**Product: self-driving flatbed carrier for palletised goods**

**Who and why**
- Campuses, factories and depots move pallets between buildings all day and lack drivers. The carrier works among the public, indoors and out.

**Load and route**
- 300 kg on a 1,140 x 910 mm pallet, 144 mm high. The load is centred lengthwise; its centre is up to 300 mm above the deck and 100 mm off the centreline.
- Deck no higher than 700 mm.
- At least 1.5 m/s. Climbs, descends and crosses 8° ramps; takes 15 mm lips under one wheel.
- Turns on the spot and moves sideways to a kerb.

**Size and mass**
- Passes doors 1,050 mm wide and 2,100 mm high.
- At most 1,500 mm long without the pallet.
- Own mass 150 kg.

**Duty and charging**
- 16-hour shift, moving a third of the time.
- 48 V. The dock has two contacts, 134 mm apart and 350 mm above the ground, for 40 A, each pressing with 50 N.

**Environment and safety**
- Rain and dust: IP55 for the electrics.
- Stops before it touches a person; to be assessed to ISO 3691-4.
- Shows its state by light and sound.
- Stop buttons on both sides. A 200 N push or pull by hand at their height must not tip the empty carrier.
- Bumpers take a 500 N push at any point.
- Can be pushed away when its drives are dead.

**Service**
- Fuses and controller within reach without lifting off the bed.
- Battery packs under 12 kg each.

**Making**
- 60 a year, by a sheet-metal and machining shop.
- No press dies for body panels and no large moulds. Assembly by hand.

# The design

**What the worst wheel sees**

I plan with 172 kg for the carrier, so 472 kg laden. An 8° ramp pulls 472 x 9.81 x sin 8° = 644 N.

The tower stands in front, so the pallet's middle lies 277 mm behind the middle of the 790 mm wheelbase. The rear axle takes (395 + 277)/790 = 85% of the load. With the load 100 mm off centre on a 600 mm track, one rear wheel takes up to two thirds of that. With a quarter of the carrier's own mass, this is 213 kg, or 2,090 N. This wheel, on the level, sizes the corners. Crossing the ramp adds up to 644 x 0.906/(2 x 0.6) = 490 N, so each corner needs a quarter in hand.

**1. A pallet that overhangs, not a longer carrier**

Cameras need height and a clear view ahead, so they sit in a tower over the front axle. A bed under the whole pallet would make the carrier 1,548 mm long, which is over the limit. The bed ends earlier, and the pallet overhangs it by 187 mm at the rear. Length is then 1,361 mm from top bar to bed end.

**2. Four equal corners, each steered and driven**

- Two driven wheels with castors turn on the spot but can't move sideways.
- Roller-rimmed wheels can, but their small rollers suit grit and lips badly.
- Two steered drive wheels with two castors do both, but give only 2 x 52/0.165 = 630 N at rated torque, less than the ramp asks.

Four corners give 1,260 N. Each steers ±90°, and one design serves all four, with yokes of two mirrored hands.

**3. Motor in the wheel, brake beside it**

A direct-drive outer-rotor motor fits inside the 266 mm tyre seat and leaves the space under the bed free. It gives 52 N m rated and 100 peak. On the ramp with 2% rolling drag the carrier needs 737 N. The rear pair can give 630 N, so the lightly loaded front pair adds 107 N.

A spring-applied 70 N m brake sits on the axle's inner end. The four hold 1,700 N. The tyres are cushion tyres, which can't go flat.

**4. Springs that keep the deck low**

A 135 mm swing arm gives ±26 mm of wheel travel and leaves 5 mm between tyre and yoke. The coil-over acts at 1.75 times the wheel's lever, so 44 N/mm becomes 44 x 1.75² = 135 N/mm at the wheel. The worst wheel sinks (2,090 - 1,158)/135 = 7 mm below the evenly loaded height, which leaves 19 mm for the 15 mm lip.

At full bump the spring bears 2,600 N: 8 x 2,600 x 43/(π x 7³) = 830 MPa, or about 1,030 with curvature. It is therefore wound from suspension wire and shot-peened; its fatigue life is still to be worked out.

The leg beside the wheel is solid 6061 plate, 24 mm thick. In an inward skid at 0.7 friction its top sees 0.7 x 2,090 x 0.363 + 2,090 x 0.090 = 720 N m, or 117 MPa over 64 x 24 mm, against a yield of about 240. A hole for the lead's clip, 38 mm lower, could double the stress round it; on a ramp that makes about 290 MPa, past yield. The clip therefore sits on a bar across the leg, which two screws past the leg's edges clamp to a strap on its other face. The leg has no hole there, and is still to be tested.

**5. Steering that fits in the chassis box**

The drive must be flat and hollow, since the wheel's cables rise through its middle. A strain wave set, 80 to 1, with a frameless motor does this and ends below the lid. A stacked planetary gearmotor would raise the deck or block the cables.

- Motor: 1.4 x 80 = 112 N m. The reducer's 63 N m rated and 137 peak set the limit, so the drive caps the current at 9 x 137/112 = 11 A.
- Need: turning the worst wheel at standstill takes about 0.7 x 2,090 x √(0.12²/8 + 0.028²) = 74 N m. That is within peak, not within rated.
- Kingpin: a 70 x 100 mm crossed roller bearing takes 1,160 N m of tilt. The skid gives 0.7 x 2,090 x 0.398 + 2,090 x 0.028 = 640, and about 790 with the ramp's share.

**6. One sheet box as frame and enclosure**

A tube frame would need a separate weatherproof box. Here a 2.7 mm floor, six ribs, side plates and a sealed lid do both jobs. Three bed beams stand over ribs, so the load goes straight down. The batteries hang in a tub between the axles.

**7. Seeing people before touching them**

Four safety radars look ahead, to the rear and to both sides. A two-channel relay cuts the drives and closes the brakes. From 2 m/s a stop takes 2 x 0.16 + 2²/(2 x 3.6) = 0.9 m on the level, and 2 x 0.16 + 2²/(2 x 2.2) = 1.2 m down the ramp, both inside a 2 m field. Safety edges on both bumpers and the top bar are the last guard. They are only 20 mm deep, and braking from 2 m/s takes 0.56 m, so the force on a person they hit must be worked out, and the edges deepened or the speed cut to suit. A lit face, a speaker and lamps show its state.

**8. Energy**

Two 48 V, 35 Ah packs hold 3.36 kWh. I estimate 310 W moving laden at 1 m/s and 120 W waiting: 183 W x 16 h = 2.9 kWh.

**Cables**

- The motor's lead is clipped on both sides of the swing joint, with a free loop between.
- Both wheel cables plug into a block on the yoke. Its tails are gripped at the foot of the steering tube and twist over about 0.5 m from there.
- The tower comes off at one 29-pole plug.

**Making at 60 a year**

- Frame, bed, tower and head: 5052 sheet, laser-cut, bent and welded, with a few sawn 6063 sections. Pressed-in nuts give the thin sheet most of its threads.
- Rims, motor housings, covers and hubs: A356 sand castings, turned on their fits.
- Steering parts, arms and legs: 6061, turned, milled or cut from plate.
- Brake drums: 240 a year and small, so moulded in PA6-GF30, with draft.
- Pods, cheeks, grille and charging housing: printed PA12, without tools.
- Face shell and roof: ASA, vacuum-formed over simple male tools.
- Bought: tyres, motors, reducers, bearings, brakes, dampers, batteries, drives, sensors.

**Assembly and service**

1. Weld and coat the frame.
2. Build the four corners on the bench and lift them in from below.
3. Fit electrics, batteries, covers and bumpers, then seal the lid.
4. Bolt on tower, head and skin, and last the bed.

A hatch in the deck lies over one in the lid, above fuses and controller. A pack slides out sideways behind its belly cover.

**Check against the brief**

- Payload 300 kg: to be tested. At least two places work hard in the inward skid, and a quarter harder on a ramp. At the leg's top, 720 N m over half its thickness asks 20 kN of clamp from each of three M10 screws, and 25 on a ramp; their grade and tightening must be specified for that. At the arm's pivot, tilt alone puts (0.7 x 2,090 x 0.165 + 2,090 x 0.090)/0.037 = 11.6 kN on each bush, or 58 MPa; with the skid's twist about the upright it is about 65, and on a ramp about 81, where a polymer bush bears 80. The bushes are therefore steel-backed with a PTFE lining, and the pin's ends are ground to f7 to run in their tighter bore; that kind bears about 140 MPa in motion.
- Deck: met, 606 mm.
- Speed: not shown yet. 2 m/s takes 116 rpm, which must be checked against the motor's curve under load at 48 V.
- Ramps: climbing met at rated torque. Descending: the brakes' 1,700 N exceed the 644 N pull. Crossing: with all mass taken at the load's height, it tips at atan(200/906) = 12°, less about 2° of lean; to be tested.
- 15 mm lip: travel met on the level. The wheel needs 144 N m about the lip, and up to 156 as its spring closes; its own 52 and the other three's push give 194.
- Turning on the spot and sideways travel: met, with ±90° of steering; turning on the spot with a pallet on waits for the radar tests below.
- Doors: met, 947 mm over the strapped lashing rings, 969 over their hooks, 1,000 with loose rings swung out, and 1,900 to the aerial's tip.
- Length: met, 1,361 mm.
- Mass: missed, about 172 kg against 150. Four complete corners cost it. I see no cheap way to save 22 kg, so I ask the buyer: may it weigh 172?
- 16 hours: to be tested; 13% in hand by estimate with new packs. Worn to 80%, they hold 2.7 kWh, short of the 2.9, so I must plan charging during the waits or larger packs.
- Dock: met for position, with pads 134 mm apart and 350 mm up. The contact pads are 22 mm high, and the empty carrier rises only about 5. The contacts' 2 x 50 N is far below the brakes' 1,700 N. Heating of pads, leads and diode at 40 A is yet to be calculated.
- IP55: to be tested. Tower and head are drained covers over sealed units.
- People and ISO 3691-4: to be tested and assessed.
- Light, sound and stop buttons: met, by face, lamps and speaker, and a button on each side of the head.
- No press dies or large moulds: met; the only injection mould is for the 197 mm brake drum, and the forming tools are simple male ones, the roof's about 310 x 600 mm.
- 200 N by hand: met for tipping, 200 x 1.463 = 293 N m against 172 x 9.81 x 0.272 = 459 with the wheels turned across, where they stand closest together.
- 500 N on a bumper: bar about 105 MPa at its nut holes, bracket tab about 145; the whole bumper is to be tested.
- Pushing when dead: a standby battery opens the brakes; about 93 N on the level with the wheels straight, to be tested. Wheels left turned would skid; a means of straightening them by hand or from the standby battery isn't in the model yet and must be added.
- Service: met for fuses, controller and the 9.7 kg packs. The motor drives need the bed off.

Trade-offs that need a guard: the narrow track limits sideways travel to gentler slopes, and the overhanging pallet shields the rear bumper, so reversing relies on radar at 0.3 m/s.

- Sideways: the computer, which has an inertial unit, refuses it on steeper slopes. The limit is to be worked out with braking, and tilt-tested.
- Reversing, and turning on the spot, which swings the pallet's corners out behind it: with a pallet on, it does neither until tests show that the rear radar catches people close behind the pallet. It has to back out of its dock, so until then it docks empty.

**Open points**

The model's release waits for the buyer's answer on the mass, sideways travel on slopes for its limit, and reversing and turning on the spot with a pallet on for the radar tests. It also waits for the means of straightening dead wheels and the sums left open above.

design.py (build123d, millimetres) builds the pieces and their assembly, and ends with product, the parts list, where each made piece names the folder of its shop programs. Part 1 of 6:

FILE: design.py
"""Autonomous pallet carrier: four steered, sprung hub-motor corners under a flatbed, with a camera tower in front.

x points forward, y to the left, z up; the origin is on the ground midway between the axles.
Body panels are drawn in these axes. Pieces of a corner are drawn about their own axis.
"""
import math
from functools import cache

from build123d import *


X, Y, Z = Vector(1, 0, 0), Vector(0, 1, 0), Vector(0, 0, 1)
UP, DOWN = (Align.CENTER, Align.CENTER, Align.MIN), (Align.CENTER, Align.CENTER, Align.MAX)
SIDES = (-1, 1)

# Stock gauges of sheet and plate
T12, T15, T19, T23, T27, T30, T64, T95, T127 = 1.21, 1.52, 1.9, 2.28, 2.66, 3.04, 6.35, 9.53, 12.7
CLEAR = {3: 3.4, 4: 4.5, 5: 5.5, 6: 6.6, 8: 9, 10: 11}  # clearance holes, ISO 273
CLINCH = {4: (5.4, 7.9, 2), 5: (6.4, 8.7, 2), 6: (8.7, 11, 4)}  # self-clinching nuts: shank, body, height
INSERT_D, INSERT_L = 5, 5  # heat-set brass insert M4
WIDE = 8  # for M6 flanged screws between weldments, which may be 1 out
TIGHT = 0.03  # a press fit's hole is bored this much under size
PILOT, SUNK_HEAD = 2.8, 13.5  # for 3.5 thread-forming screws, and for M6 countersunk heads

# Wheels. Along a wheel's axis, w counts outward from the middle of the tyre.
AXLE_X, AXLE_Z, TRACK_Y = 395, 165, 300
TYRE_R, TYRE_W, LUGS, LUG_DEPTH, LUG_GAP, LUG_SLOPE = 165, 120, 16, 9, 22, 9
RIM_R, RIM_LIP_R, RIM_WALL, RIM_W, RIM_FACE_W = 133, 137, 3, 56, 44
RIM_SCREWS, RIM_PCD, REAR_WHEEL_TURN = 8, 176, 25
CAP_R, CAP_FLANGE_R, CAP_W, CAP_BEND = 68.5, 112, 62, 4
SHELL_R, SHELL_WAIST_R, SHELL_FACE_W, SHELL_END_W = RIM_R - RIM_WALL - 0.07, 125, 40, -38  # rotor housing, whose mouth centres and backs the rim
SHELL_FLOOR_W, SHELL_BOSS_W, SHELL_LEDGE_W, SHELL_NOSE_W, RIM_HOLE_R, CAP_T = 35.5, 32, 30, 44, 78, T12
COVER_W, COVER_R, COVER_SCREWS, COVER_PCD, COVER_THREAD = -42, 129.7, 8, 252, 11
STATOR_BORE, STATOR_D, ROTOR_BORE, ROTOR_D = 192, 230, 231.6, 244
STACK_W, STACK, COIL, COIL_R, SLOTS, POLES = -26, 37, 9, (101, 113), 54, 60
NECK_R, SPIGOT_R, HUB_SCREWS, HUB_PCD, LEAD_HOLE = 45, 31, 6, 76, 8.5
AXLE_D, AXLE_END_W, AXLE_FLANGE_W, AXLE_FLANGE_T, AXLE_SCREWS, AXLE_PCD = 25, -167.5, 28, 7, 6, 48
AXLE_BORE, AXLE_BORE_W, AXLE_WAIST_D, SLEEVE = 17, -88, 24.4, (26, 30)
BEARING_D, BEARING_B, OUTER_BEARING_W, JOURNAL_D = 52, 15, 6, 25.006  # 6205-2RS on k5 journals
SEAL_D, SEAL_B, SEAL_W, SEAL_OVER = 110, 12, -54, 0.25  # DIN 3760 90 x 110 x 12, with its press allowance
KEY_W, KEY_L, KEY_B, KEY_H, KEY_SEAT = -138, 28, 8, 7, 4  # DIN 6885 A
BRAKE_D, BRAKE_L, BRAKE_PCD = 150, 34, 138
DRUM_R, DRUM_L, DRUM_SEAT, DRUM_WALL, DRUM_DRAFT, DRUM_SCREWS, DRUM_PCD = 96, 49, 39, 2.8, 0.8, 8, 176
DRUM_LIP_R, DRUM_CORD, DRUM_CORD_R, DRUM_GROOVE = 98.5, 1.5, 95.75, (2.1, 1.15)  # O-ring 190 x 1.5, squeezed 23%
DRUM_FILLET, DRUM_SEAT_FILLET = DRUM_WALL / 2, 0.4  # between its walls; round the screws' seats and in the O-ring's groove
ENCODER_D, ENCODER_B, ENCODER_BORE, ENCODER_GAP, ENCODER_SEAT, READER_R, READER_PITCH = 51, 10, 24, 0.8, 0.3, 37, 28
ARM_ALLOWANCE = 1.5  # at the spigot's end and under the wheel's encoder ring, as the two rolled arm plates may together be 0.8 out

# Suspension. In a corner, u counts from the axle toward the nearer end of the robot, v up from the axle.
ARM_W, ARM_GAP, ARM_R, LEG_T = -64, 27.2, 50, 24
PIVOT_U, PIVOT_D, BUSH_D, ARM_DOWEL = -135, 20, 23, (8, 50)
SPIGOT_CORD, SPIGOT_GROOVE = 1.5, (2, 1.15)  # O-ring 62 x 1.5 on the hub's spigot, and its groove in the inner arm: wide and deep
LOWER_EYE, UPPER_EYE, EYE_D = (108, 0), (60, 208.5), 10
BUMP, DROOP = 11, 11  # swing of the arm in degrees, which leaves 5 between tyre and yoke
SPRING_D, SPRING_WIRE, SPRING_COILS, SPRING_SEAT, SPRING_TOP, SPRING_SAG = 50, 7, 7, 55, 24, 13  # 44 N/mm, which sags so far under the rated load
HELPER_L, HELPER_FREE = 10, 50  # a soft flat wire spring under it, shut by any load, keeps it seated when the wheel hangs
YOKE_Z, YOKE_T, YOKE_L, YOKE_OUT = 361, 25, 152, 58
YOKE_POCKET = 10.5  # in its underside, for the screws' heads and the cables
LEG_U, LEG_SEAT, LEG_SCREWS_U = (-72, -8), 2, (-60, -40, -20)
LEG_W = ARM_W - T127 - ARM_GAP / 2
BRAKE_PLATE_W = ARM_W - 2 * T127 - ARM_GAP
BRAKE_W = BRAKE_PLATE_W - T64
SPIGOT_END_W = BRAKE_PLATE_W + ARM_ALLOWANCE
MOTOR_LEAD_D, HUB_GROMMET, HUB_GROMMET_COLLAR, HUB_GROMMET_SEAT = 8, (10.4, 18), (13, 1.5), (10, 6)  # neck, collar and seat: across and long
P_CLIP_R, P_CLIP_W, P_CLIP_FOOT, P_CLIP_REACH = 5.7, 12, (9, 0.8), 12  # DIN 3016 8 x 9 with its rubber lining, for M4
PLATE_CLIP, LEG_CLIP = (-70, 45, 192), (-80, 160, 55)  # u and v of each clip's screw, and the motor lead's heading there, from u toward v
CLIP_BAR, CLIP_STRAP_T, CLIP_BAR_SCREWS, LEG_SLOPE = (12, 10), 5, (-65, 10), 62  # clamped round the leg: wide and high, screws from the clip's, the leg's heading
PLATE_RUN = 58  # the lead's straight run to the plate's clip
SERVICE_LOOP = ((-112, -112, 59), (-116, -112, 62))  # u, w and v of the lead where it hangs free between the clips

STEER_Y, STEER_RANGE, RATIO = 272, 90, 80
KINGPIN_BORE, KINGPIN_D, KINGPIN_Z, KINGPIN_SHOULDERS = 70, 100, (-15.5, -2.5), (39.5, 45)  # crossed roller bearing 70 x 100 x 13, good for 1160 N m of tilt
CASE_R, CASE_H, CASE_PCD, CASE_SCREWS, CASE_THREAD = 61, 20, 112, 12, 13
OUTPUT_H, OUTPUT_PILOT, OUTPUT_TOP, OUTPUT_PCD, OUTPUT_SCREWS, OUTPUT_THREAD, OUTPUT_RECESS, OUTPUT_DOWEL = 21, 2, 2, 58, 8, 15, (22, -8), (5, 16, 10)
SPLINE_D, SPLINE_Z, SPLINE_PCD, CUP_R, CUP_BOSS, CUP_PCD, GEAR_SCREWS = 85, (23.8, 33.8), 75, 31.3, (27, 44, 7), 35, 12  # strain wave cup set, size 25
INPUT_D, INPUT_H, INPUT_PCD, INPUT_BORE, INPUT_THREAD = 50, 37.8, 44, 34, 8
SERVO_D, SERVO_GAP_D, SERVO_BORE, SERVO_H, SERVO_STACK, SERVO_COIL = 85, 63, 51, 41.3, 13, 5.5
ROTOR_BEARING_D, ROTOR_BEARING_B, TUBE_BORE, TUBE_FOOT_D = 37, 7, 21, 26  # 6805
POT_R, POT_FLANGE_R, POT_FLANGE_TOP, POT_SHELF, POT_H, POT_PCD, POT_THREAD = 52, 59.5, 15, (33, 17.8), 28.8, 97, 9
CAN_R, CAN_FLANGE_T, CAN_H, CAN_T = 45.3, 3.5, 66.3, 3
PAD_L, PAD_W, PAD_SCREWS, PAD_BORE, PAD_WASHER_T = 156, 124, (116, 96), KINGPIN_D, 2
PAD_T = 9  # faced from below, which leaves a gap of 0.5 over the kingpin housing: its screws clamp the split outer ring and nothing else
BUNG_D, BUNG_L, BUNG_LEADS = 23, 12, ((-3.2, -2.4, 8), (4, 3, 5))  # u, w and diameter of the two cables in the tube
JUNCTION_U, JUNCTION_BODY_U, JUNCTION_FOOT, JUNCTION_SOCKETS = (-8, 36), (6, 30), 3, ((18, 16), (32, 12))  # out from the yoke, and diameter
MOTOR_PLUG_L, SIGNAL_PLUG_L = 52, 24  # from the block to the end of the motor's straight plug, and to the elbow of the M12 plug, which points down
SEAT_Z = YOKE_Z + YOKE_T + OUTPUT_H
LEG_Y = STEER_Y - TRACK_Y - LEG_W  # from the steering axis inward to the middle of the leg
YOKE_IN = LEG_Y + ARM_GAP / 2 + T127

# Chassis
FLOOR_Z, FLOOR_T = SEAT_Z + T95, T27
FLOOR_TOP = FLOOR_Z + FLOOR_T
FRAME_X, FRAME_Y, SIDE_Z, LID_Z = 545, 335, 404, 498
LID_TOP = LID_Z + T12
RIBS = ((469, -1), (321, 1), (120, 1))  # x of each web and the way its flange points
RIB_FLANGE_Y, RIB_NUT_X, RIB_NUTS_Y, RIB_WINDOW_Z = 205, 20, (-180, -60, 60, 180), 455
TAB_Y, TAB_W = 165, 20  # ribs and end walls stand in slots of the floor, which are welded shut from below
WALL_NUTS_Y, TOE_Y = (-280, -60, 60, 280), 180  # in the end walls: for the nose bands, and for the tower's toes
HATCH_W, HATCH_Y, HATCH_RIM, HATCH_PITCH, FOAM_W, FOAM_T = 154, 329, 21, 107, 8, 3
BAY_HATCH, BAY_OPENING, BAY_SCREWS, BAY_EAR_R, BAY_HEADROOM = (148, 126), (128, 112), ((132, 48), (68, 108)), 8, 8  # over each steering drive
TUB = ((191, 165), (222, 336), (262, 400), (262, FLOOR_Z))  # its wall from the belly up, as x and z
SPINE_Y, SPINE_Z, SPINE_SEAM_Z, SPINE_T, TUB_T, COVER_T = 82, 199, 239, T19, T15, T12
BELLY = ((311, 175), (357, 292), (357, 336))  # outside of the belly cover, as y and z
BELLY_X, INSET_X, INSET_Z, BELLY_SCREW = (190, 220), (100, 73), 284, (172, 186)
SILL_Z, SILL_SCREW = 358, (163, 373)
NOSE = ((505, 200), (532, 314), (532, FLOOR_Z - 1))  # outside of the nose cover, as x and z
NOSE_Y, NOSE_RETURN = (125, 168, 194), 66
BAND = ((510, LID_TOP + COVER_T), (565, LID_TOP + COVER_T), (576, 425), (562, 398), (537, 398))  # outside of the nose band
CHEEK = ((297, 401), (563, 401, 4), (580, 436, 8), (560, 512, 14), (297, 512))
CHEEK_Y, CHEEK_T, CHEEK_SCREWS = 345, 14, ((484, 445), (312, 445))
MARKER = ((567, 455), (557, 493))  # ends of the light in a cheek
BUMPER_X, BUMPER_Z, BUMPER_L, BAR_T, BAR_H, EDGE_DEPTH, PLUG_HEAD = 591, 186, 812, 20, 30, 20, 4
BUMPER_WALL, TOP_BAR_WALL, BAR_SCREW_Y, SPINE_BARS_X = 3, 1.5, 116, (404, 488)
NUT_BAR, NUT_BAR_PITCH, RIVET_NUT = (108, 16, 10), 88, (9, 11.5, 6.5, 13)  # the countersunk M6 rivet nut's hole, head, neck and length
PORT_D, PORT_FLANGE, PORT_SCREWS = 44, (90, 54, 6), (66, 0)  # for the isolator behind and the charging leads in front
CHARGE_X, CHARGE_Y, CHARGE_Z, CHARGE_H, CHARGE_SCREWS, PAD_Y = (585, 604), 140, 350, 66, (256, 48), 67
PACK_L, PACK_W, PACK_H, PACK_Y, PACK_PLUG_X, PACK_PLUG = 300, 270, 138, 143, 74, (32, 12, 12)
RADAR, RADAR_SCREWS, SILL_WINDOW_Z, SILL_T = (70, 28, 22), (84, 0), 381, 1.5  # the side radars look through the plastic sill trims

# Bed
BED_X, BED_L, BED_Y, BED_TOP, BED_H = -159, 938, 444, 606, 199
BED_ENDS_X, BED_LIP_Y, BED_CORNER = (-660, 314), 368, 50
BED_SCREW_PITCH, BED_SCREW_Z, BED_END_SCREW = 316, (429, 581), (447, 504)
SLOT_L, SLOT_W, RINGS_X = 204, 8.5, (-346, 26)
RING_R, RING_WIRE, RING_DROP, RING_TILT = 27.5, 7, 31, 25
LOOP_X, LOOP_Y, LOOP_W, LOOP_WIRE, LOOP_Z = 384, 386, 56, 5, 352
BEAMS_X, STRINGERS_Y = (-449, -140, 140), (-195, 0, 195)  # the beams stand over three of the ribs
DECK_HATCH, DECK_HATCH_SCREWS = (224, 680), (105, (130, 300))  # over the fuses and the controller
BED_Z = BED_TOP - BED_H

# Tower and head
TOWER_X, TOWER_Y, TOWER_Z, TOWER_R, SKIN_T = (322, 564), 310, (502, 1057), 32, T12
DECK_Y = BED_Y - SKIN_T
POSTS_X, POST, POST_WALL, BASE_Y, TOWER_T, HEAD_T, CROWN_T = (368, 500), 25, 1.5, 206, T15, T12, T15
SHELVES_Z, SHELF_SCREW_X, SHELF_SCREW_DROP = (754, 991), 422, 15
SKIN_SCREW_X, SKIN_SCREWS_Z, NECK_SCREW_Z, NECK_SCREW_X, NECK_PITCH = 345, (548, 687, 825, 964), 1046, 462, 109
DOOR_Y, DOOR_Z, FAN_Z = 205, (615, 975), 870  # the door lies wholly above the bed
ROUTER_COVER, ROUTER_COVER_Z, ROUTER_COVER_PITCH = (604, 60), 1020, 194  # a dark strip over the door
FACE_Z, FACE_W, FACE_H, FACE_D, FACE_CORNER, FACE_BULGE, FACE_WALL, FACE_PLATE = 774, 316, 322, 58, 45, 520, 2.5, 6
EYE_Y, EYE_Z, EYE_W, EYE_H, EYE_CORNER = 81, 846, 102, 108, 24
MOUTH_Z, MOUTH_W, MOUTH_H, MOUTH_CORNER = 734, 156, 84, 34
HEAD_X, HEAD_Y, HEAD_TOP, HEAD_R = (319, 593), 312, 1305, 35
POD_W, POD_TIP_Z, POD_WALL = 86, 1226, 3
CENTRE_POD = ((0, 1149), (53, POD_TIP_Z), (0, 1292))  # out from the head's front, and z
CORNER_POD = ((6.5, 1128), (90, POD_TIP_Z), (6.5, 1301))  # out from the middle of the corner's radius, and z
CAMERA, LAMP, RANGER = (175, 1242), (192, 1115), (190, 1088)  # y and z in the head's front
CARRIER_X = 560
CROWN_X, CROWN_Y, CROWN_TOP, CROWN_LEAN, GLASS = (326, 564), 303, 1492, 19, 3
CROWN_SCREWS, CROWN_SCREW_Z, CROWN_PITCH, CROWN_TOP_SCREW = ((364, 1315), (474, 1315), (424, 1436)), 1315, 138, (80, 1467)
BUTTON_X, STOP_Z, KEY_Z, BUTTON_HOLE = 364, 1463, 1406, 22.3
BEZEL_D, BEZEL_H, SWITCH_L = 30, 4, 42
SWITCH_COVER, SWITCH_COVER_SCREWS, SWITCH_COVER_AT = (120, 132), (102, 114), (236, 1398)  # in the crown's back
TRAY_Z, TONGUE_X, TONGUE_Y, TONGUE_W, TONGUE_T, HORN_X = 1482, 532, 280, 30, 8, 586
ROOF_X, ROOF_Y, ROOF_Z, ROOF_WALL, ROOF_DRAFT, ROOF_FALL = (323, 632), 302, (1494, 1552), 2.5, 3, 2
ROOF_SCREWS_X, ROOF_SCREW_Z, WASHER_T = (370, 494), 1506, 1
VISOR_X, VISOR_Z, VISOR_L = 661, 1491, 752
MAST_X, MAST_Y, MAST_D, MAST_SCREWS_Z = 505, 325, 15, (1400, 1450)
MAST_TOP = 1900

# Cargo
PALLET_X, PALLET_L, PALLET_W, PALLET_H = -277, 1140, 910, 144
CARTON_X, CARTON_L, CARTON_W, CARTON_H = -235, 600, 490, 405
STRAP_W, STRAP_TOPS_X, HOOK_WIRE, HOOK_EYE_Z, HOOK_EYE_R = 38, (-255, -140), 7, 689, 22


# ---------------------------------------------------------------- sketch and feature helpers

def at(point, way=Z, x=None):
    """A place with its z axis along way."""
    return Location(Plane(origin=point, z_dir=way, x_dir=x))


def circle_of(pcd, count, z=0, way=Z, start=0):
    """Places on a bolt circle about z."""
    turns = [math.radians(start + 360 * k / count) for k in range(count)]
    return [at((pcd / 2 * math.cos(t), pcd / 2 * math.sin(t), z), way) for t in turns]


def grid_of(along_x, along_y, z=0, way=Z):
    return [at((i * along_x / 2, j * along_y / 2, z), way) for i in SIDES for j in SIDES]


def side_plane(y):
    """Sketched as x and z; its normal is -y."""
    return Plane.XZ.offset(-y)


def outline(points):
    """A face from corners (u, v) or (u, v, radius)."""
    ends, edges = [], []
    for a, b, c in zip([points[-1], *points], points, [*points[1:], points[0]]):
        p, r = Vector(*b[:2]), b[2] if len(b) > 2 else 0
        u, v = (Vector(*a[:2]) - p).normalized(), (Vector(*c[:2]) - p).normalized()
        half = math.radians(u.get_angle(v)) / 2
        back = r / math.tan(half) if r else 0
        ends.append((p + u * back, p + v * back))
        if r:
            edges.append(Edge.make_three_point_arc(p + u * back, p + (u + v).normalized() * (r / math.sin(half) - r), p + v * back))
    edges += [Edge.make_line(a[1], b[0]) for a, b in zip(ends, [*ends[1:], ends[0]]) if (a[1] - b[0]).length > 1e-6]
    return Face(Wire(edges))


def both_halves(points):
    """The corners of one half, followed by their mirror image across u = 0."""
    return [*points, *[(-p[0], *p[1:]) for p in reversed(points)]]


def round_circles(circles):
    """The face that a belt encloses round circles (u, v, radius), taken anticlockwise."""
    pairs = list(zip(circles, [*circles[1:], circles[0]]))
    ways = [math.atan2(b[1] - a[1], b[0] - a[0]) - math.acos((a[2] - b[2]) / math.dist(a[:2], b[:2])) for a, b in pairs]
    on = lambda c, t: Vector(c[0] + c[2] * math.cos(t), c[1] + c[2] * math.sin(t))
    edges = []
    for (a, b), t, next_t in zip(pairs, ways, [*ways[1:], ways[0]]):
        edges.append(Edge.make_line(on(a, t), on(b, t)))
        if b[2]:
            edges.append(Edge.make_three_point_arc(on(b, t), on(b, t + (next_t - t) % math.tau / 2), on(b, next_t)))
    return Face(Wire(edges))


def beside(points, t):
    """The line that runs at a distance t to the left of points."""
    p = [Vector(*q[:2]) for q in points]
    normals = [Z.cross((b - a).normalized()) for a, b in zip(p, p[1:])]
    return [tuple(q + (m + n) * (t / (1 + m.dot(n))))[:2] for q, m, n in zip(p, [normals[0], *normals], [*normals, normals[-1]])]


def bend_radius(t):
    return t if t < 3 else math.ceil(1.25 * t)


def bent(points, t, r=None):
    """The section of a bent sheet: points follow one of its faces, and the metal lies to their left."""
    r, far = r or bend_radius(t), beside(points, t)
    left = [(b[0] - a[0]) * (c[1] - b[1]) > (b[1] - a[1]) * (c[0] - b[0]) for a, b, c in zip(points, points[1:], points[2:])]
    near = [points[0], *[(*p, r + t * turn) for p, turn in zip(points[1:], left)], points[-1]]
    far = [far[0], *[(*p, r + t * (not turn)) for p, turn in zip(far[1:], left)], far[-1]]
    return outline([*near, *far[::-1]])


def chamfered(points):
    """A turned profile: a corner (r, z, size) becomes the two ends of its chamfer."""
    out = []
    for a, b, c in zip([points[-1], *points], points, [*points[1:], points[0]]):
        toward = lambda q: tuple(b[k] + (q[k] - b[k]) * b[2] / math.dist(q[:2], b[:2]) for k in (0, 1))
        out += [toward(a), toward(c)] if len(b) > 2 else [tuple(b)]
    return out


def pad(face, plane, depth, mode=Mode.ADD, both=False):
    """Extrudes a face or a list of corners from a plane, along its normal."""
    face = outline(face) if isinstance(face, (list, tuple)) else face
    extrude(plane * face, depth, dir=plane.z_dir, both=both, mode=mode)


def turn(profile, mode=Mode.ADD):
    """Revolves a profile (r, z) about z."""
    revolve(Plane.XZ * outline(chamfered(profile)), Axis.Z, mode=mode)


def ring(inner_d, outer_d, low, high, mode=Mode.ADD):
    turn([(inner_d / 2, low), (outer_d / 2, low), (outer_d / 2, high), (inner_d / 2, high)], mode)


def block(xs, ys, zs, mode=Mode.ADD):
    with Locations((sum(xs) / 2, sum(ys) / 2, sum(zs) / 2)):
        Box(abs(xs[1] - xs[0]), abs(ys[1] - ys[0]), abs(zs[1] - zs[0]), mode=mode)


def drill(places, d, depth=12):
    """Holes that reach depth to either side of each place."""
    with Locations(*places):
        Hole(d / 2, depth)


def window(places, length, width, r, depth=6):
    with BuildSketch() as opening:
        SlotOverall(length, width) if 2 * r >= width else RectangleRounded(length, width, r)
    for place in places:
        pad(opening.face(), Plane(place), depth, Mode.SUBTRACT, both=True)


def flange(a, b, up, t, height, angle=90):
    """Bends a flange toward up from the edge a to b, which has the sheet on its left and lies on the face away from up."""
    a, b = Vector(a), Vector(b)
    corner = (bend_radius(t) + t) * math.tan(math.radians(angle / 2))
    tip = (corner + height * math.cos(math.radians(angle)), height * math.sin(math.radians(angle)))
    along = (b - a).normalized()
    pad(bent([(-0.2, 0), (corner, 0), tip], t), Plane(origin=b, x_dir=along.cross(up), z_dir=-along), (b - a).length)


def between(line, value, known=1):
    """The other coordinate of the point on a straight line of two points."""
    a, b = line[:2]
    return a[1 - known] + (b[1 - known] - a[1 - known]) * (value - a[known]) / (b[known] - a[known])


def deeper(places, depth, turned=False):
    """The same places further in along their axes; turned, they face the other way."""
    return [p * Location((0, 0, -depth), (180 * turned, 0, 0)) for p in places]


def inside_corners(part):
    """The edges along which two faces meet in a sharp hollow corner."""
    solid, normals = part.solid(), {}
    for face in solid.faces():
        for edge in face.edges():
            normals.setdefault(edge, []).append(face.normal_at(edge @ 0.5))
    return [edge for edge, n in normals.items() if n[0].dot(n[-1]) < 0.9 and solid.is_inside(edge @ 0.5 + (n[0] - n[-1]) * 0.05)]


def clinch_holes(nuts):
    """Holes for a sheet's self-clinching nuts, which are listed by thread."""
    for d, places in nuts.items():
        drill(places, CLINCH[d][0], 3.2)


# ---------------------------------------------------------------- wheel and hub motor

RIM_HOLES = circle_of(RIM_PCD, RIM_SCREWS, RIM_FACE_W + CAP_T)
AXLE_HOLES = circle_of(AXLE_PCD, AXLE_SCREWS, SHELL_NOSE_W)
COVER_HOLES = circle_of(COVER_PCD, COVER_SCREWS, COVER_W, -Z, start=22.5)
HUB_HOLES = circle_of(HUB_PCD, HUB_SCREWS, BRAKE_W, -Z)
BRAKE_HOLES = circle_of(BRAKE_PCD, 4, BRAKE_W - BRAKE_L, -Z, start=45)
DRUM_HOLES = circle_of(DRUM_PCD, DRUM_SCREWS, BRAKE_W - DRUM_SEAT, -Z)
PLATE_CLIP_HOLES = [at((s * PLATE_CLIP[0], PLATE_CLIP[1], BRAKE_PLATE_W)) for s in SIDES]  # one for each hand; a screw seals the spare one
READER_HOLES = [at((READER_R, s * READER_PITCH / 2, ENCODER_B - 3)) for s in SIDES]
ENCODER_HUB_R, ENCODER_SCREW_L = 17.5, 5
ENCODER_SCREWS = [at(way * (ENCODER_BORE / 2 + ENCODER_SCREW_L) + Z * (ENCODER_SEAT + 6.6), way) for way in (X, Y)]
DRUM_LEAD = Y.rotate(Axis.Z, 180 / DRUM_SCREWS)  # the way by which the brake and encoder cable leaves
DRUM_EXIT, DRUM_GROMMET = at(DRUM_LEAD * (DRUM_R - 0.5) + Z * (BRAKE_W - DRUM_L + 11), DRUM_LEAD), 8
WHEEL_READER = at((0, 0, BRAKE_W - BRAKE_L), -Z, Y)
WHEEL_RING = WHEEL_READER * Pos(0, 0, ARM_ALLOWANCE - ENCODER_SEAT)

RIM = [(RIM_HOLE_R, SHELL_FACE_W, 0.6), (RIM_R - RIM_WALL, SHELL_FACE_W), (RIM_R - RIM_WALL, -RIM_W, 0.6), (RIM_R, -RIM_W, 1),
       (RIM_R, RIM_W), (RIM_LIP_R, RIM_W), (RIM_LIP_R, TYRE_W / 2, 1), (RIM_R - 2, TYRE_W / 2, 1), (RIM_R - 6, RIM_FACE_W),
       (RIM_HOLE_R, RIM_FACE_W, 0.6)]
AXLE_SEAT_W, ROTOR_STOP_R = AXLE_FLANGE_W + AXLE_FLANGE_T, ROTOR_D / 2 - 1
SHELL_FLOOR = [(37, SHELL_FLOOR_W), (RIM_PCD / 2 - 9, SHELL_FLOOR_W, 3), (RIM_PCD / 2 - 7, SHELL_BOSS_W, 2), (RIM_PCD / 2 + 7, SHELL_BOSS_W, 2),
               (RIM_PCD / 2 + 9, SHELL_FLOOR_W, 3), (113, SHELL_FLOOR_W, 5), (118.2, SHELL_LEDGE_W)]  # as cast, with a ring for the rim's screws
ROTOR_HOUSING = [(118.5, SHELL_LEDGE_W), (ROTOR_STOP_R, SHELL_LEDGE_W), (ROTOR_STOP_R, STACK_W + STACK), (ROTOR_D / 2 + 0.03, STACK_W + STACK),
                 (ROTOR_D / 2 + 0.03, SHELL_END_W, 0.8), (SHELL_R, SHELL_END_W, 0.4), (SHELL_R, SHELL_END_W + 13), (SHELL_WAIST_R, SHELL_END_W + 18),
                 (SHELL_WAIST_R, SHELL_FACE_W, 1), (RIM_HOLE_R - 2, SHELL_FACE_W), (34, SHELL_NOSE_W), (15, SHELL_NOSE_W, 0.6), (15, AXLE_SEAT_W, 0.6),
                 (36.5, AXLE_SEAT_W)]  # as turned
O_RING_W, O_RING_SEAT, O_RING_GROOVE = -34.5, ROTOR_D / 2 - 1.6, 2.65  # for a 2 mm cord
COVER_INSIDE = (ROTOR_D / 2 - 4.5, COVER_W + 2.5)
MOTOR_COVER = [(NECK_R + 2, SEAL_W + SEAL_B), (SEAL_D / 2, SEAL_W + SEAL_B), (SEAL_D / 2, SEAL_W, 1), (60, SEAL_W, 0.6), (60, COVER_W),
               (COVER_R, COVER_W, 0.5), (COVER_R, SHELL_END_W, 0.4), (ROTOR_D / 2, SHELL_END_W),
               (ROTOR_D / 2, O_RING_W - O_RING_GROOVE / 2), (O_RING_SEAT, O_RING_W - O_RING_GROOVE / 2), (O_RING_SEAT, O_RING_W + O_RING_GROOVE / 2),
               (ROTOR_D / 2, O_RING_W + O_RING_GROOVE / 2), (ROTOR_D / 2, -31, 0.6), (COVER_INSIDE[0], -31, 0.6), COVER_INSIDE, (NECK_R + 2, COVER_INSIDE[1])]
HUB_NOSE_W, HUB_WEB_W, HUB_BORE, HUB_THREAD, HUB_FILLET = OUTER_BEARING_W + BEARING_B, (-37, -32), 46, 16.5, 4
HUB_POCKET = [(STATOR_BORE / 2 - 3.5, STACK_W + STACK), (STATOR_BORE / 2 - 4.5, HUB_WEB_W[1], HUB_FILLET), (32, HUB_WEB_W[1], HUB_FILLET),
              (30.3, HUB_NOSE_W)]  # as cast, with draft
HUB_LEAD = at((0, HUB_PCD / 2, ARM_W), -Z)  # for the motor cable
SEAT_R = BEARING_D / 2 + 0.01  # H7: the outer rings, whose load stands still, slide in and are set with retaining compound
STATOR_HUB = [(SEAT_R, SPIGOT_END_W, 0.5), (SPIGOT_R - 0.02, SPIGOT_END_W, 0.8), (SPIGOT_R - 0.02, ARM_W), (NECK_R, ARM_W, 1), (NECK_R, HUB_WEB_W[0]),
              (STATOR_BORE / 2 + 2.5, HUB_WEB_W[0], 0.6), (STATOR_BORE / 2 + 2.5, STACK_W), (STATOR_BORE / 2 - 0.03, STACK_W),
              (STATOR_BORE / 2 - 0.03, STACK_W + STACK, 0.8), *[corner[:2] for corner in HUB_POCKET],
              (SEAT_R, HUB_NOSE_W, 0.5), (SEAT_R, OUTER_BEARING_W), (HUB_BORE / 2, OUTER_BEARING_W), (HUB_BORE / 2, SPIGOT_END_W + BEARING_B),
              (SEAT_R, SPIGOT_END_W + BEARING_B)]
CLIP_SEAT, CLIP_GROOVE = 23.9, 1.3  # DIN 471 25 x 1.2
SLEEVE_W, ENCODER_W = (SPIGOT_END_W + BEARING_B, OUTER_BEARING_W), BRAKE_W - BRAKE_L - ARM_ALLOWANCE


def journals(low, high):
    """The side of a 25 shaft from a bearing that ends at low to one that begins at high; it is eased between them."""
    return [(JOURNAL_D / 2, low + 2), (AXLE_WAIST_D / 2, low + 3), (AXLE_WAIST_D / 2, high - 3), (JOURNAL_D / 2, high - 2)]


AXLE = [(0, AXLE_END_W), (ENCODER_BORE / 2, AXLE_END_W, 0.8), (ENCODER_BORE / 2, ENCODER_W), (AXLE_D / 2 - 0.01, ENCODER_W),
        (AXLE_D / 2 - 0.01, SPIGOT_END_W - CLIP_GROOVE), (CLIP_SEAT / 2, SPIGOT_END_W - CLIP_GROOVE), (CLIP_SEAT / 2, SPIGOT_END_W),
        (JOURNAL_D / 2, SPIGOT_END_W), *journals(*SLEEVE_W), (JOURNAL_D / 2, HUB_NOSE_W), (15.5, HUB_NOSE_W), (15.5, AXLE_FLANGE_W),
        (31, AXLE_FLANGE_W, 0.5), (31, AXLE_SEAT_W, 0.5), (14.98, AXLE_SEAT_W), (14.98, SHELL_FACE_W + 1, 0.8),
        (AXLE_BORE / 2, SHELL_FACE_W + 1), (AXLE_BORE / 2, AXLE_BORE_W), (0, AXLE_BORE_W - AXLE_BORE / 2 * math.tan(math.radians(20)))]
BEARING_SLEEVE = [(SLEEVE[0] / 2, SLEEVE_W[0]), (SLEEVE[1] / 2, SLEEVE_W[0]), (SLEEVE[1] / 2, SLEEVE_W[1]), (SLEEVE[0] / 2, SLEEVE_W[1])]
HUB_CAP = [(0, CAP_W - CAP_T), (CAP_R - CAP_T, CAP_W - CAP_T), (CAP_R, RIM_FACE_W), (CAP_FLANGE_R, RIM_FACE_W)]  # its inside


@cache
def make_tyre():
    half, shoulder = TYRE_W / 2, TYRE_R - 5
    with BuildPart() as tyre:
        section = [(RIM_R + 0.05, RIM_W), (RIM_LIP_R + 1, RIM_W), (RIM_LIP_R + 8, half, 8), (shoulder, half - 2, 9), (TYRE_R, 24, 100)]
        revolve(Plane.XZ * outline([*section, *[(r, -w, *rest) for r, w, *rest in section[::-1]]]), Axis.Z)
        grooves = []
        for s in SIDES:  # the two rows of blocks are staggered by half a pitch
            groove = [(-LUG_GAP / 2 + 7, s * 3), (LUG_GAP / 2 + 3, s * 3), (LUG_GAP / 2, s * (half + 3)), (-LUG_GAP / 2, s * (half + 3))]
            floor = Plane(origin=X * (TYRE_R - LUG_DEPTH), x_dir=Y, z_dir=X.rotate(Axis.Y, -s * LUG_SLOPE))  # deeper at the shoulder
            cutter = Solid.extrude(floor * outline(groove), X * 3 * LUG_DEPTH)
            grooves += [Rot(0, 0, (k + (s > 0) / 2) * 360 / LUGS) * cutter for k in range(LUGS)]
        add(grooves, mode=Mode.SUBTRACT)
    return tyre.part


@cache
def make_rim():
    with BuildPart() as rim:
        turn(RIM)
        drill(RIM_HOLES, CLEAR[6])
    return rim.part


@cache
def make_hub_cap():
    with BuildPart() as cap:
        revolve(Plane.XZ * bent(HUB_CAP, CAP_T, CAP_BEND), Axis.Z)
        drill(RIM_HOLES, CLEAR[6])
    return cap.part


@cache
def make_rotor_housing():
    with BuildPart() as housing:
        revolve(Plane.XZ * outline([*SHELL_FLOOR, *chamfered(ROTOR_HOUSING)]), Axis.Z)
        drill(RIM_HOLES, 6, 16)
        drill(AXLE_HOLES, CLEAR[6])
        drill(COVER_HOLES, 4, SHELL_END_W - COVER_W + COVER_THREAD)
    return housing.part


@cache
def make_motor_cover():
    with BuildPart() as cover:
        turn(MOTOR_COVER)
        drill(COVER_HOLES, CLEAR[4], 5)
    return cover.part


@cache
def make_stator_hub():
    with BuildPart() as hub:
        turn(STATOR_HUB)
        fillet(hub.edges().filter_by(GeomType.CIRCLE).filter_by_position(Axis.Z, HUB_WEB_W[1] - 0.1, HUB_WEB_W[1] + 0.1), HUB_FILLET)
        drill(circle_of(HUB_PCD, HUB_SCREWS, ARM_W), 6, HUB_THREAD)
        drill([HUB_LEAD], LEAD_HOLE, 40)
        seat_d, seat_l = HUB_GROMMET_SEAT
        drill([HUB_LEAD], seat_d, seat_l)
        with Locations(*deeper([HUB_LEAD], seat_l)):
            Cone(0, seat_d / 2, 0.3 * seat_d, align=DOWN, mode=Mode.SUBTRACT)  # the drill's point
    return hub.part


@cache
def make_axle():
    with BuildPart() as axle:
        turn(AXLE)
        drill(AXLE_HOLES, 6, 16)
        window([at((AXLE_D / 2, 0, KEY_W), X, Z)], KEY_L, KEY_B, KEY_B / 2, KEY_SEAT)
    return axle.part


@cache
def make_bearing_sleeve():
    """Between the inner rings, so that no press force passes through the balls."""
    with BuildPart() as sleeve:
        turn(BEARING_SLEEVE)
    return sleeve.part


@cache
def make_key():
    with BuildPart() as key:
        with BuildSketch(Plane(origin=(AXLE_D / 2 - KEY_SEAT, 0, KEY_W), x_dir=Z, z_dir=X)):
            SlotOverall(KEY_L, KEY_B)
        extrude(amount=KEY_H)
    return key.part


def slotted(d, depth, width, count, low, high):
    with Locations((0, 0, (low + high) / 2)):
        with PolarLocations(d / 2, count):
            Box(2 * depth, width, high - low, mode=Mode.SUBTRACT)


@cache
def make_wheel_stator():
    with BuildPart() as stator:
        ring(STATOR_BORE, STATOR_D, STACK_W, STACK_W + STACK)
        slotted(STATOR_D, 2, 2.5, SLOTS, STACK_W, STACK_W + STACK)
    return stator.part


@cache
def make_wheel_windings():
    with BuildPart() as windings:
        for low in (STACK_W - COIL, STACK_W + STACK):
            turn([(COIL_R[0], low, 2), (COIL_R[1], low, 2), (COIL_R[1], low + COIL, 2), (COIL_R[0], low + COIL, 2)])
        slotted(sum(COIL_R), 7, 2, SLOTS, STACK_W + STACK + 2, STACK_W + STACK + COIL)
    return windings.part


def hall_board(inside, outside, arc, sensor_r, pitch, reach):
    """A sector on the windings, with three sensors so many degrees apart that reach down toward the magnets."""
    revolve(Plane.XZ * outline([(inside, 0), (outside, 0), (outside, 1.6), (inside, 1.6)]), Axis.Z, arc)
    with PolarLocations(sensor_r, 3, arc / 2 - pitch, 3 * pitch):
        Box(1.6, 4, reach, align=DOWN)


@cache
def make_hall_board():
    with BuildPart() as board:
        hall_board(COIL_R[0] - 2, COIL_R[1] + 2, 36, COIL_R[1] + 1.2, 480 / POLES, COIL - 1)
    return board.part


@cache
def make_wheel_rotor():
    with BuildPart() as rotor:
        ring(ROTOR_BORE, ROTOR_D, STACK_W, STACK_W + STACK)
        slotted(ROTOR_BORE, 3, 1.5, POLES, STACK_W, STACK_W + STACK)  # between the magnets
    return rotor.part


@cache
def make_bearing_inner():
    with BuildPart() as inner:
        turn([(AXLE_D / 2, 0, 0.6), (16.8, 0), (16.8, BEARING_B), (AXLE_D / 2, BEARING_B, 0.6)])
    return inner.part


@cache
def make_bearing_outer():
    with BuildPart() as outer:
        turn([(16.9, 0.5), (22, 0.5), (22, 0), (BEARING_D / 2, 0, 0.6), (BEARING_D / 2, BEARING_B, 0.6), (22, BEARING_B), (22, BEARING_B - 0.5),
              (16.9, BEARING_B - 0.5)])
    return outer.part


@cache
def make_shaft_seal():
    outside = (SEAL_D + SEAL_OVER) / 2
    with BuildPart() as seal:
        turn([(NECK_R + 1.5, 0), (outside, 0, 0.5), (outside, SEAL_B, 0.8), (SEAL_D / 2 - 2, SEAL_B), (SEAL_D / 2 - 2, 2.5), (NECK_R + 3.5, 2.5),
              (NECK_R + 3.5, 9), (NECK_R + 1, 9), (NECK_R, 7.5), (NECK_R, 7), (NECK_R + 1.5, 3)])
    return seal.part


@cache
def make_o_ring(r, cord):
    with BuildPart() as o_ring:
        Torus(r, cord / 2)
    return o_ring.part


@cache
def make_circlip():
    with BuildPart() as clip:
        ring(CLIP_SEAT, 30, 0, 1.2)
        block((-2.1, 2.1), (-16, 0), (0, 1.2), Mode.SUBTRACT)
    return clip.part


BRAKE_DISCS, BRAKE_DISC_T, BRAKE_AIR = (BRAKE_W - 3.3, BRAKE_W - 10.4), 4, 0.3  # the face of each disc that is nearer the arm


@cache
def make_brake_body():
    armature = BRAKE_DISCS[1] - BRAKE_DISC_T - BRAKE_AIR
    with BuildPart() as body:
        ring(44, BRAKE_D, BRAKE_DISCS[0] + BRAKE_AIR, BRAKE_W)  # pressure plate
        ring(84, BRAKE_D - 2, BRAKE_DISCS[1] + BRAKE_AIR, BRAKE_DISCS[0] - BRAKE_DISC_T - BRAKE_AIR)  # between the discs
        turn([(22, BRAKE_W - BRAKE_L), (BRAKE_D / 2, BRAKE_W - BRAKE_L, 1.5), (BRAKE_D / 2, armature - 4.3), (BRAKE_D / 2 - 1, armature - 4.3),
              (BRAKE_D / 2 - 1, armature), (22, armature)])  # coil and armature
        with Locations(*BRAKE_HOLES):
            Cylinder(5, BRAKE_L, align=DOWN)
        drill(BRAKE_HOLES, CLEAR[5], BRAKE_L)
        drill([WHEEL_READER * p for p in READER_HOLES], 3, ENCODER_B + 4)
    return body.part


@cache
def make_brake_disc():
    with BuildPart() as disc:
        ring(AXLE_D + 0.02, 42, BRAKE_W - BRAKE_L + 0.2, BRAKE_PLATE_W - 1.4)
        for face in BRAKE_DISCS:
            ring(40, 126, face - BRAKE_DISC_T, face)
        block((0, AXLE_D / 2 + 3.3), (-KEY_B / 2, KEY_B / 2), (AXLE_END_W, SPIGOT_END_W), Mode.SUBTRACT)
    return disc.part


@cache
def make_brake_plate():
    with BuildPart() as plate:
        ring(46, 2 * DRUM_LIP_R, BRAKE_W, BRAKE_PLATE_W)
        with Locations(*HUB_HOLES):
            CounterSinkHole(CLEAR[6] / 2, SUNK_HEAD / 2, T64, counter_sink_angle=90)
        drill([*BRAKE_HOLES, *DRUM_HOLES], 5, DRUM_L)
        drill(PLATE_CLIP_HOLES, 4)
    return plate.part


@cache
def drum_moulding():
    end, slope = BRAKE_W - DRUM_L, math.tan(math.radians(DRUM_DRAFT))
    r, boss = DRUM_R - DRUM_L * slope, DRUM_PCD / 2
    with BuildPart() as drum:
        revolve(Plane.XZ * outline([(0, end), (r, end, 2), (DRUM_R, BRAKE_W - DRUM_WALL), (DRUM_LIP_R - 0.1, BRAKE_W - DRUM_WALL), (DRUM_LIP_R, BRAKE_W),
                                    (DRUM_R - DRUM_WALL, BRAKE_W), (r - DRUM_WALL, end + DRUM_WALL), (0, end + DRUM_WALL)]), Axis.Z)
        for half, top in ((5.5, BRAKE_W), (7.8, BRAKE_W - DRUM_SEAT + DRUM_WALL)):  # bosses, wider round the screws' heads
            section = Pos(0, 0, end + 1) * outline([(boss - half, -half, half - 0.1), (r - 1, -half), (r - 1, half), (boss - half, half, half - 0.1)])
            extrude([p * section for p in PolarLocations(0, DRUM_SCREWS)], top - end - 1, Z, taper=DRUM_DRAFT)
        fillet(inside_corners(drum.part), DRUM_FILLET)
        with Locations(*DRUM_HOLES):
            Cone(5, 5.2, DRUM_L - DRUM_SEAT, align=UP, mode=Mode.SUBTRACT)
            Cone(CLEAR[5] / 2 + 0.35, CLEAR[5] / 2, DRUM_SEAT, align=DOWN, mode=Mode.SUBTRACT)
        ring(2 * DRUM_CORD_R - DRUM_GROOVE[0], 2 * DRUM_CORD_R + DRUM_GROOVE[0], BRAKE_W - DRUM_GROOVE[1], BRAKE_W, Mode.SUBTRACT)
        fillet(inside_corners(drum.part), DRUM_SEAT_FILLET)
    return drum.part


@cache
def make_brake_drum():
    with BuildPart() as drum:
        add(drum_moulding())
        drill([DRUM_EXIT], DRUM_GROMMET)
    return drum.part

@cache
def make_encoder_ring():
    """Sits against a shoulder and is held by two set screws in its hub."""
    bore, band, top = ENCODER_BORE / 2 + 0.01, ENCODER_SEAT + 4.2, ENCODER_SEAT + 9
    with BuildPart() as encoder:
        turn([(bore, ENCODER_SEAT), (ENCODER_D / 2, ENCODER_SEAT), (ENCODER_D / 2, band), (ENCODER_HUB_R, band), (ENCODER_HUB_R, top, 0.3), (bore, top, 0.3)])
        drill(ENCODER_SCREWS, 3, ENCODER_SCREW_L + 1)
    return encoder.part


@cache
def make_encoder_reader():
    with BuildPart() as reader:
        block((ENCODER_D / 2 + ENCODER_GAP, READER_R + 5), (-18, 18), (0, ENCODER_B))
        fillet(reader.edges().filter_by(Axis.Z), 1.5)
        with Locations(*deeper(READER_HOLES, -3)):
            CounterBoreHole(CLEAR[3] / 2, 3, 3, ENCODER_B)
    return reader.part


# ---------------------------------------------------------------- suspension

ARM_OUTLINE = [(PIVOT_U, 0, 22), (0, 0, ARM_R), (*LOWER_EYE, 14), (0, 0, ARM_R)]
LEG_TOP = YOKE_Z + LEG_SEAT - AXLE_Z
LEG_OUTLINE = [(PIVOT_U, 0, 24), (LEG_U[1] - 20, LEG_TOP - 34, 20), (LEG_U[1] - 3, LEG_TOP - 3, 3), (LEG_U[0] + 3, LEG_TOP - 3, 3)]
LEG_HOLES, LEG_THREAD = [at((u, LEG_TOP, 0), Y) for u in LEG_SCREWS_U], 28
CLIP_BAR_HOLES = [Pos(x, 0, 0) for x in CLIP_BAR_SCREWS]  # they pass the leg's edges, as a hole would weaken it
ARM_SPACER = [(SPIGOT_R + 0.05, -ARM_GAP / 2, 0.6), (NECK_R + 1, -ARM_GAP / 2, 0.6), (NECK_R + 1, ARM_GAP / 2, 0.6), (SPIGOT_R + 0.05, ARM_GAP / 2, 0.6)]
SPACER_SLOT, ARM_WINDOWS, LEAD_NOTCH = 24, ((-80, 40), (69, 30)), 10  # the slot passes the motor's plug, which is 21 across
LEAD_NOTCH_L = HUB_PCD - 2 * SPIGOT_R + LEAD_NOTCH
ARM_DOWELS = circle_of(HUB_PCD, 3, start=30)  # they tie the two plates to each other against the wheel's tilting moment


def eye_distance(swing):
    """Between the damper's eyes when the arm has swung up by so many degrees."""
    eye = Vector(LOWER_EYE[0] - PIVOT_U, LOWER_EYE[1]).rotate(Axis.Z, swing) + X * PIVOT_U
    return (Vector(*UPPER_EYE) - eye).length


DAMPER_L = eye_distance(0)
DAMPER_IN, DAMPER_OUT = DAMPER_L - eye_distance(BUMP), eye_distance(-DROOP) - DAMPER_L
DAMPER_TUBE, DAMPER_HEAD = 126, 8
SPRING_FOOT, SPRING_PILOT_R = SPRING_SEAT + HELPER_L, SPRING_D / 2 - SPRING_WIRE - 0.4
SPRING_L = DAMPER_L - SPRING_FOOT - SPRING_TOP


def arm_plate(eye_d):
    pad(round_circles(ARM_OUTLINE), Plane.XY, T127 / 2, both=True)
    drill([at((0, 0, 0))], 2 * SPIGOT_R)
    drill([at((PIVOT_U, 0, 0))], BUSH_D)
    drill([at((*LOWER_EYE, 0))], eye_d)
    for u, d in ARM_WINDOWS:
        drill([at((u, 0, 0))], d)
    drill(circle_of(HUB_PCD, HUB_SCREWS), CLEAR[6])
    drill(ARM_DOWELS, ARM_DOWEL[0] + 0.02)


@cache
def make_outer_arm():
    with BuildPart() as arm:
        arm_plate(8)
        window([at((0, SPIGOT_R, 0), Z, Y)], LEAD_NOTCH_L, LEAD_NOTCH, LEAD_NOTCH, T127)  # the motor's lead, whose plug passes the bore
    return arm.part


@cache
def make_inner_arm():
    """The O-ring in its bore keeps the rain that stands in the spacer's slot out of the brake"""
    width, depth = SPIGOT_GROOVE
    with BuildPart() as arm:
        arm_plate(EYE_D + 0.02)
        ring(2 * SPIGOT_R, 2 * (SPIGOT_R + depth), -width / 2, width / 2, Mode.SUBTRACT)
    return arm.part


@cache
def make_arm_spacer():
    with BuildPart() as spacer:
        turn(ARM_SPACER)
        drill(circle_of(HUB_PCD, HUB_SCREWS), CLEAR[6], ARM_GAP)
        drill(ARM_DOWELS, ARM_DOWEL[0] - 0.02, ARM_GAP)
        block((-SPACER_SLOT / 2, SPACER_SLOT / 2), (0, ARM_R), (-ARM_GAP, ARM_GAP), Mode.SUBTRACT)  # the motor cable turns up here
    return spacer.part


@cache
def make_leg():
    """Solid, as the wheel stands beside it and twists it"""
    with BuildPart() as leg:
        pad(round_circles(LEG_OUTLINE), Plane.XY, LEG_T / 2, both=True)
        drill([at((PIVOT_U, 0, 0))], PIVOT_D - TIGHT, LEG_T)
        drill(LEG_HOLES, 10, LEG_THREAD)
    return leg.part


@cache
def make_clip_bar():
    """Lies across the leg's inner face and carries the lead's clip at its origin"""
    width, high = CLIP_BAR
    with BuildPart() as bar:
        block((CLIP_BAR_SCREWS[0] - 5, CLIP_BAR_SCREWS[1] + 5), (-width / 2, width / 2), (0, high))
        drill([Pos(), *CLIP_BAR_HOLES], 4, high)
    return bar.part


@cache
def make_clip_strap():
    """Lies across the leg's outer face and is drawn toward the bar"""
    width = CLIP_BAR[0]
    with BuildPart() as strap:
        block((CLIP_BAR_SCREWS[0] - 5, CLIP_BAR_SCREWS[1] + 5), (-width / 2, width / 2), (0, CLIP_STRAP_T))
        drill(CLIP_BAR_HOLES, CLEAR[4], CLIP_STRAP_T)
    return strap.part


@cache
def make_p_clip():
    """Its foot lies on z = 0 and the lead runs along y. Band and rubber lining are drawn as one, shut on the lead"""
    width, t = P_CLIP_FOOT
    eye = at((P_CLIP_REACH, 0, P_CLIP_R), Y)
    with BuildPart() as clip:
        with BuildSketch():
            Circle(width / 2)
            Rectangle(P_CLIP_REACH, width, align=(Align.MIN, Align.CENTER))
        extrude(amount=t)
        with Locations(eye):
            Cylinder(P_CLIP_R, P_CLIP_W)
        drill([eye], MOTOR_LEAD_D)
        drill([Pos()], CLEAR[4])
    return clip.part


@cache
def make_hub_grommet():
    """At its free size. It is slit, laid round the motor's lead, and pushed through the outer arm's notch into the hub, up to its collar."""
    (neck, length), (collar, t), bore = HUB_GROMMET, HUB_GROMMET_COLLAR, MOTOR_LEAD_D / 2
    with BuildPart() as grommet:
        turn([(bore, -length), (neck / 2, -length, 0.6), (neck / 2, 0), (collar / 2, 0), (collar / 2, t, 0.5), (bore, t, 1)])
    return grommet.part


@cache
def make_pivot_pin():
    """Its middle is pressed into the leg; its ends are ground to f7 for the bushes"""
    fast, free, half = PIVOT_D / 2 + 0.01, PIVOT_D / 2 - 0.02, LEG_T / 2 - 0.5
    with BuildPart() as pin:
        turn([(0, -25), (free, -25, 1), (free, -half), (fast, -half), (fast, half), (free, half), (free, 25, 1), (0, 25)])
    return pin.part


@cache
def make_bush():
    with BuildPart() as bush:
        turn([(PIVOT_D / 2 + 0.015, -10), (BUSH_D / 2 + 0.025, -10, 0.5), (BUSH_D / 2 + 0.025, 0), (15, 0), (15, 1.5), (PIVOT_D / 2 + 0.015, 1.5, 0.5)])
    return bush.part


@cache
def make_pivot_cap():
    """Pressed in flush behind a bush."""
    with BuildPart() as plug:
        turn([(0, 0), (BUSH_D / 2 + 0.025, 0), (BUSH_D / 2 + 0.025, -2.5, 0.4), (PIVOT_D / 2 + 0.4, -2.5), (PIVOT_D / 2 + 0.4, -1), (0, -1)])
    return plug.part


@cache
def make_dowel(d, length):
    with BuildPart() as dowel:
        turn([(0, 0), (d / 2, 0, d / 10), (d / 2, length, d / 10), (0, length)])
    return dowel.part


@cache
def make_eye_screw():
    with BuildPart() as screw:
        turn([(0, -13), (4, -13, 0.6), (4, -2.8), (3.1, -2.8), (3.1, 0), (EYE_D / 2 - 0.01, 0), (EYE_D / 2 - 0.01, 40), (8, 40), (8, 47, 0.7), (0, 47)])
        socket(47, 5, 4)
    return screw.part


def damper_eye(z):
    with Locations(at((0, 0, z), Y)):
        Cylinder(11, ARM_GAP - 5)
        Cylinder(8, ARM_GAP - 0.2)
    drill([at((0, 0, z), Y)], EYE_D + 0.04, ARM_GAP)


@cache
def make_damper_body():
    with BuildPart() as body:
        turn([(0, 6), (8, 6), (13, 15), (13, SPRING_SEAT - 6), (SPRING_D / 2, SPRING_SEAT - 6, 1), (SPRING_D / 2, SPRING_SEAT),
              (SPRING_PILOT_R, SPRING_SEAT), (SPRING_PILOT_R, SPRING_SEAT + 4), (13, SPRING_SEAT + 4), (13, DAMPER_TUBE, 1), (5.05, DAMPER_TUBE),
              (5.05, DAMPER_TUBE - DAMPER_HEAD), (11, DAMPER_TUBE - DAMPER_HEAD), (11, 16), (0, 16)])
        damper_eye(0)
    return body.part


@cache
def make_damper_rod():
    piston, buffer, seat = DAMPER_TUBE - DAMPER_HEAD - DAMPER_OUT, DAMPER_TUBE + DAMPER_IN, DAMPER_L - SPRING_TOP
    with BuildPart() as rod:
        turn([(0, piston - 8), (10.95, piston - 8), (10.95, piston), (5, piston), (5, buffer), (12, buffer), (12, seat - 4.2), (5, seat - 4.2),
              (5, seat + 5), (11, seat + 5), (11, seat + 8), (8, seat + 11), (8, DAMPER_L - 6), (0, DAMPER_L - 6)])
        damper_eye(DAMPER_L)
    return rod.part


@cache
def make_spring_retainer():
    with BuildPart() as retainer:
        turn([(5.1, -4), (SPRING_PILOT_R, -4, 0.5), (SPRING_PILOT_R, 0), (SPRING_D / 2, 0), (SPRING_D / 2, 3), (13, 5), (5.1, 5)])
        block((-5.1, 5.1), (0, SPRING_D), (-5, 6), Mode.SUBTRACT)  # slips over the rod while the spring is held down
    return retainer.part


@cache
def make_helper_spring():
    """Drawn shut, in one with the ring that slides on the damper's tube and seats the main spring"""
    inside = SPRING_D / 2 - SPRING_WIRE
    with BuildPart() as helper:
        turn([(inside, 0), (SPRING_D / 2, 0, 0.4), (SPRING_D / 2, HELPER_L, 0.4), (SPRING_PILOT_R, HELPER_L), (SPRING_PILOT_R, HELPER_L + 4, 0.5),
              (13.2, HELPER_L + 4), (13.2, 4.5), (inside, 4.5)])
    return helper.part


@cache
def make_spring():
    with BuildPart() as spring:
        ring(SPRING_D - 2 * SPRING_WIRE, SPRING_D, 0, SPRING_L)
    return spring.part


# ---------------------------------------------------------------- steering

YOKE_WEB, YOKE_HOLE = YOKE_T - YOKE_POCKET, 2 * OUTPUT_RECESS[0]
YOKE_OUTLINE = [(-YOKE_L / 2, -YOKE_OUT, 20), (YOKE_L / 2, -YOKE_OUT, 20), (YOKE_L / 2, YOKE_IN, 6), (-YOKE_L / 2, YOKE_IN, 6)]
YOKE_HOLLOW = [(-68, -52, 14), (68, -52, 14), (68, 18, 8), (48, 37, 8), (28, 37, 6), (28, YOKE_IN + 9, 7), (0, YOKE_IN + 9, 7), (0, 37, 6), (-68, 37, 12)]
YOKE_FORK = [(42, LEG_Y - ARM_GAP / 2, 7), (YOKE_L, LEG_Y - ARM_GAP / 2), (YOKE_L, LEG_Y + ARM_GAP / 2), (42, LEG_Y + ARM_GAP / 2, 7)]
YOKE_LEG_SEAT = [(-YOKE_L, LEG_Y - LEG_T / 2 - 0.05), (18, LEG_Y - LEG_T / 2 - 0.05, 7), (18, LEG_Y + LEG_T / 2 + 0.05, 7), (-YOKE_L, LEG_Y + LEG_T / 2 + 0.05)]
LEG_HEAD_DEPTH, JUNCTION_THREAD = 11, 10
YOKE_EYE_Z, EYE_THREAD = AXLE_Z + UPPER_EYE[1] - YOKE_Z - YOKE_T, 17.5
LEG_SCREW_V = YOKE_Z + YOKE_T - LEG_HEAD_DEPTH - AXLE_Z
OUTPUT_FOOT, ROTOR_TOP = -OUTPUT_H - OUTPUT_PILOT, SERVO_H + SERVO_STACK + 2
OUTPUT_HOLES = circle_of(OUTPUT_PCD, OUTPUT_SCREWS, -OUTPUT_H - YOKE_WEB, -Z, start=22.5)
OUTPUT_PIN = at((0, -OUTPUT_PCD / 2, OUTPUT_FOOT), -Z)  # the dowel, on the outer side, which sets straight ahead
CASE_HOLES = circle_of(CASE_PCD, CASE_SCREWS, POT_FLANGE_TOP, start=15)
POT_FLANGE_HOLES = circle_of(CASE_PCD, CASE_SCREWS, POT_FLANGE_TOP)  # between those, for the screws that hold the steering housing on its pad
CUP_HOLES = circle_of(CUP_PCD, GEAR_SCREWS, OUTPUT_RECESS[1], -Z)
SPLINE_HOLES = circle_of(SPLINE_PCD, GEAR_SCREWS, POT_SHELF[1], -Z)
INPUT_HOLES = circle_of(INPUT_PCD, 6, ROTOR_TOP)
POT_HOLES = circle_of(POT_PCD, 4, POT_H + CAN_FLANGE_T)
STEERING_READER = Location((0, 0, CAN_H), (0, 0, -90))
ROTOR_BEARINGS_Z = (SPLINE_Z[0], ROTOR_TOP - ROTOR_BEARING_B)
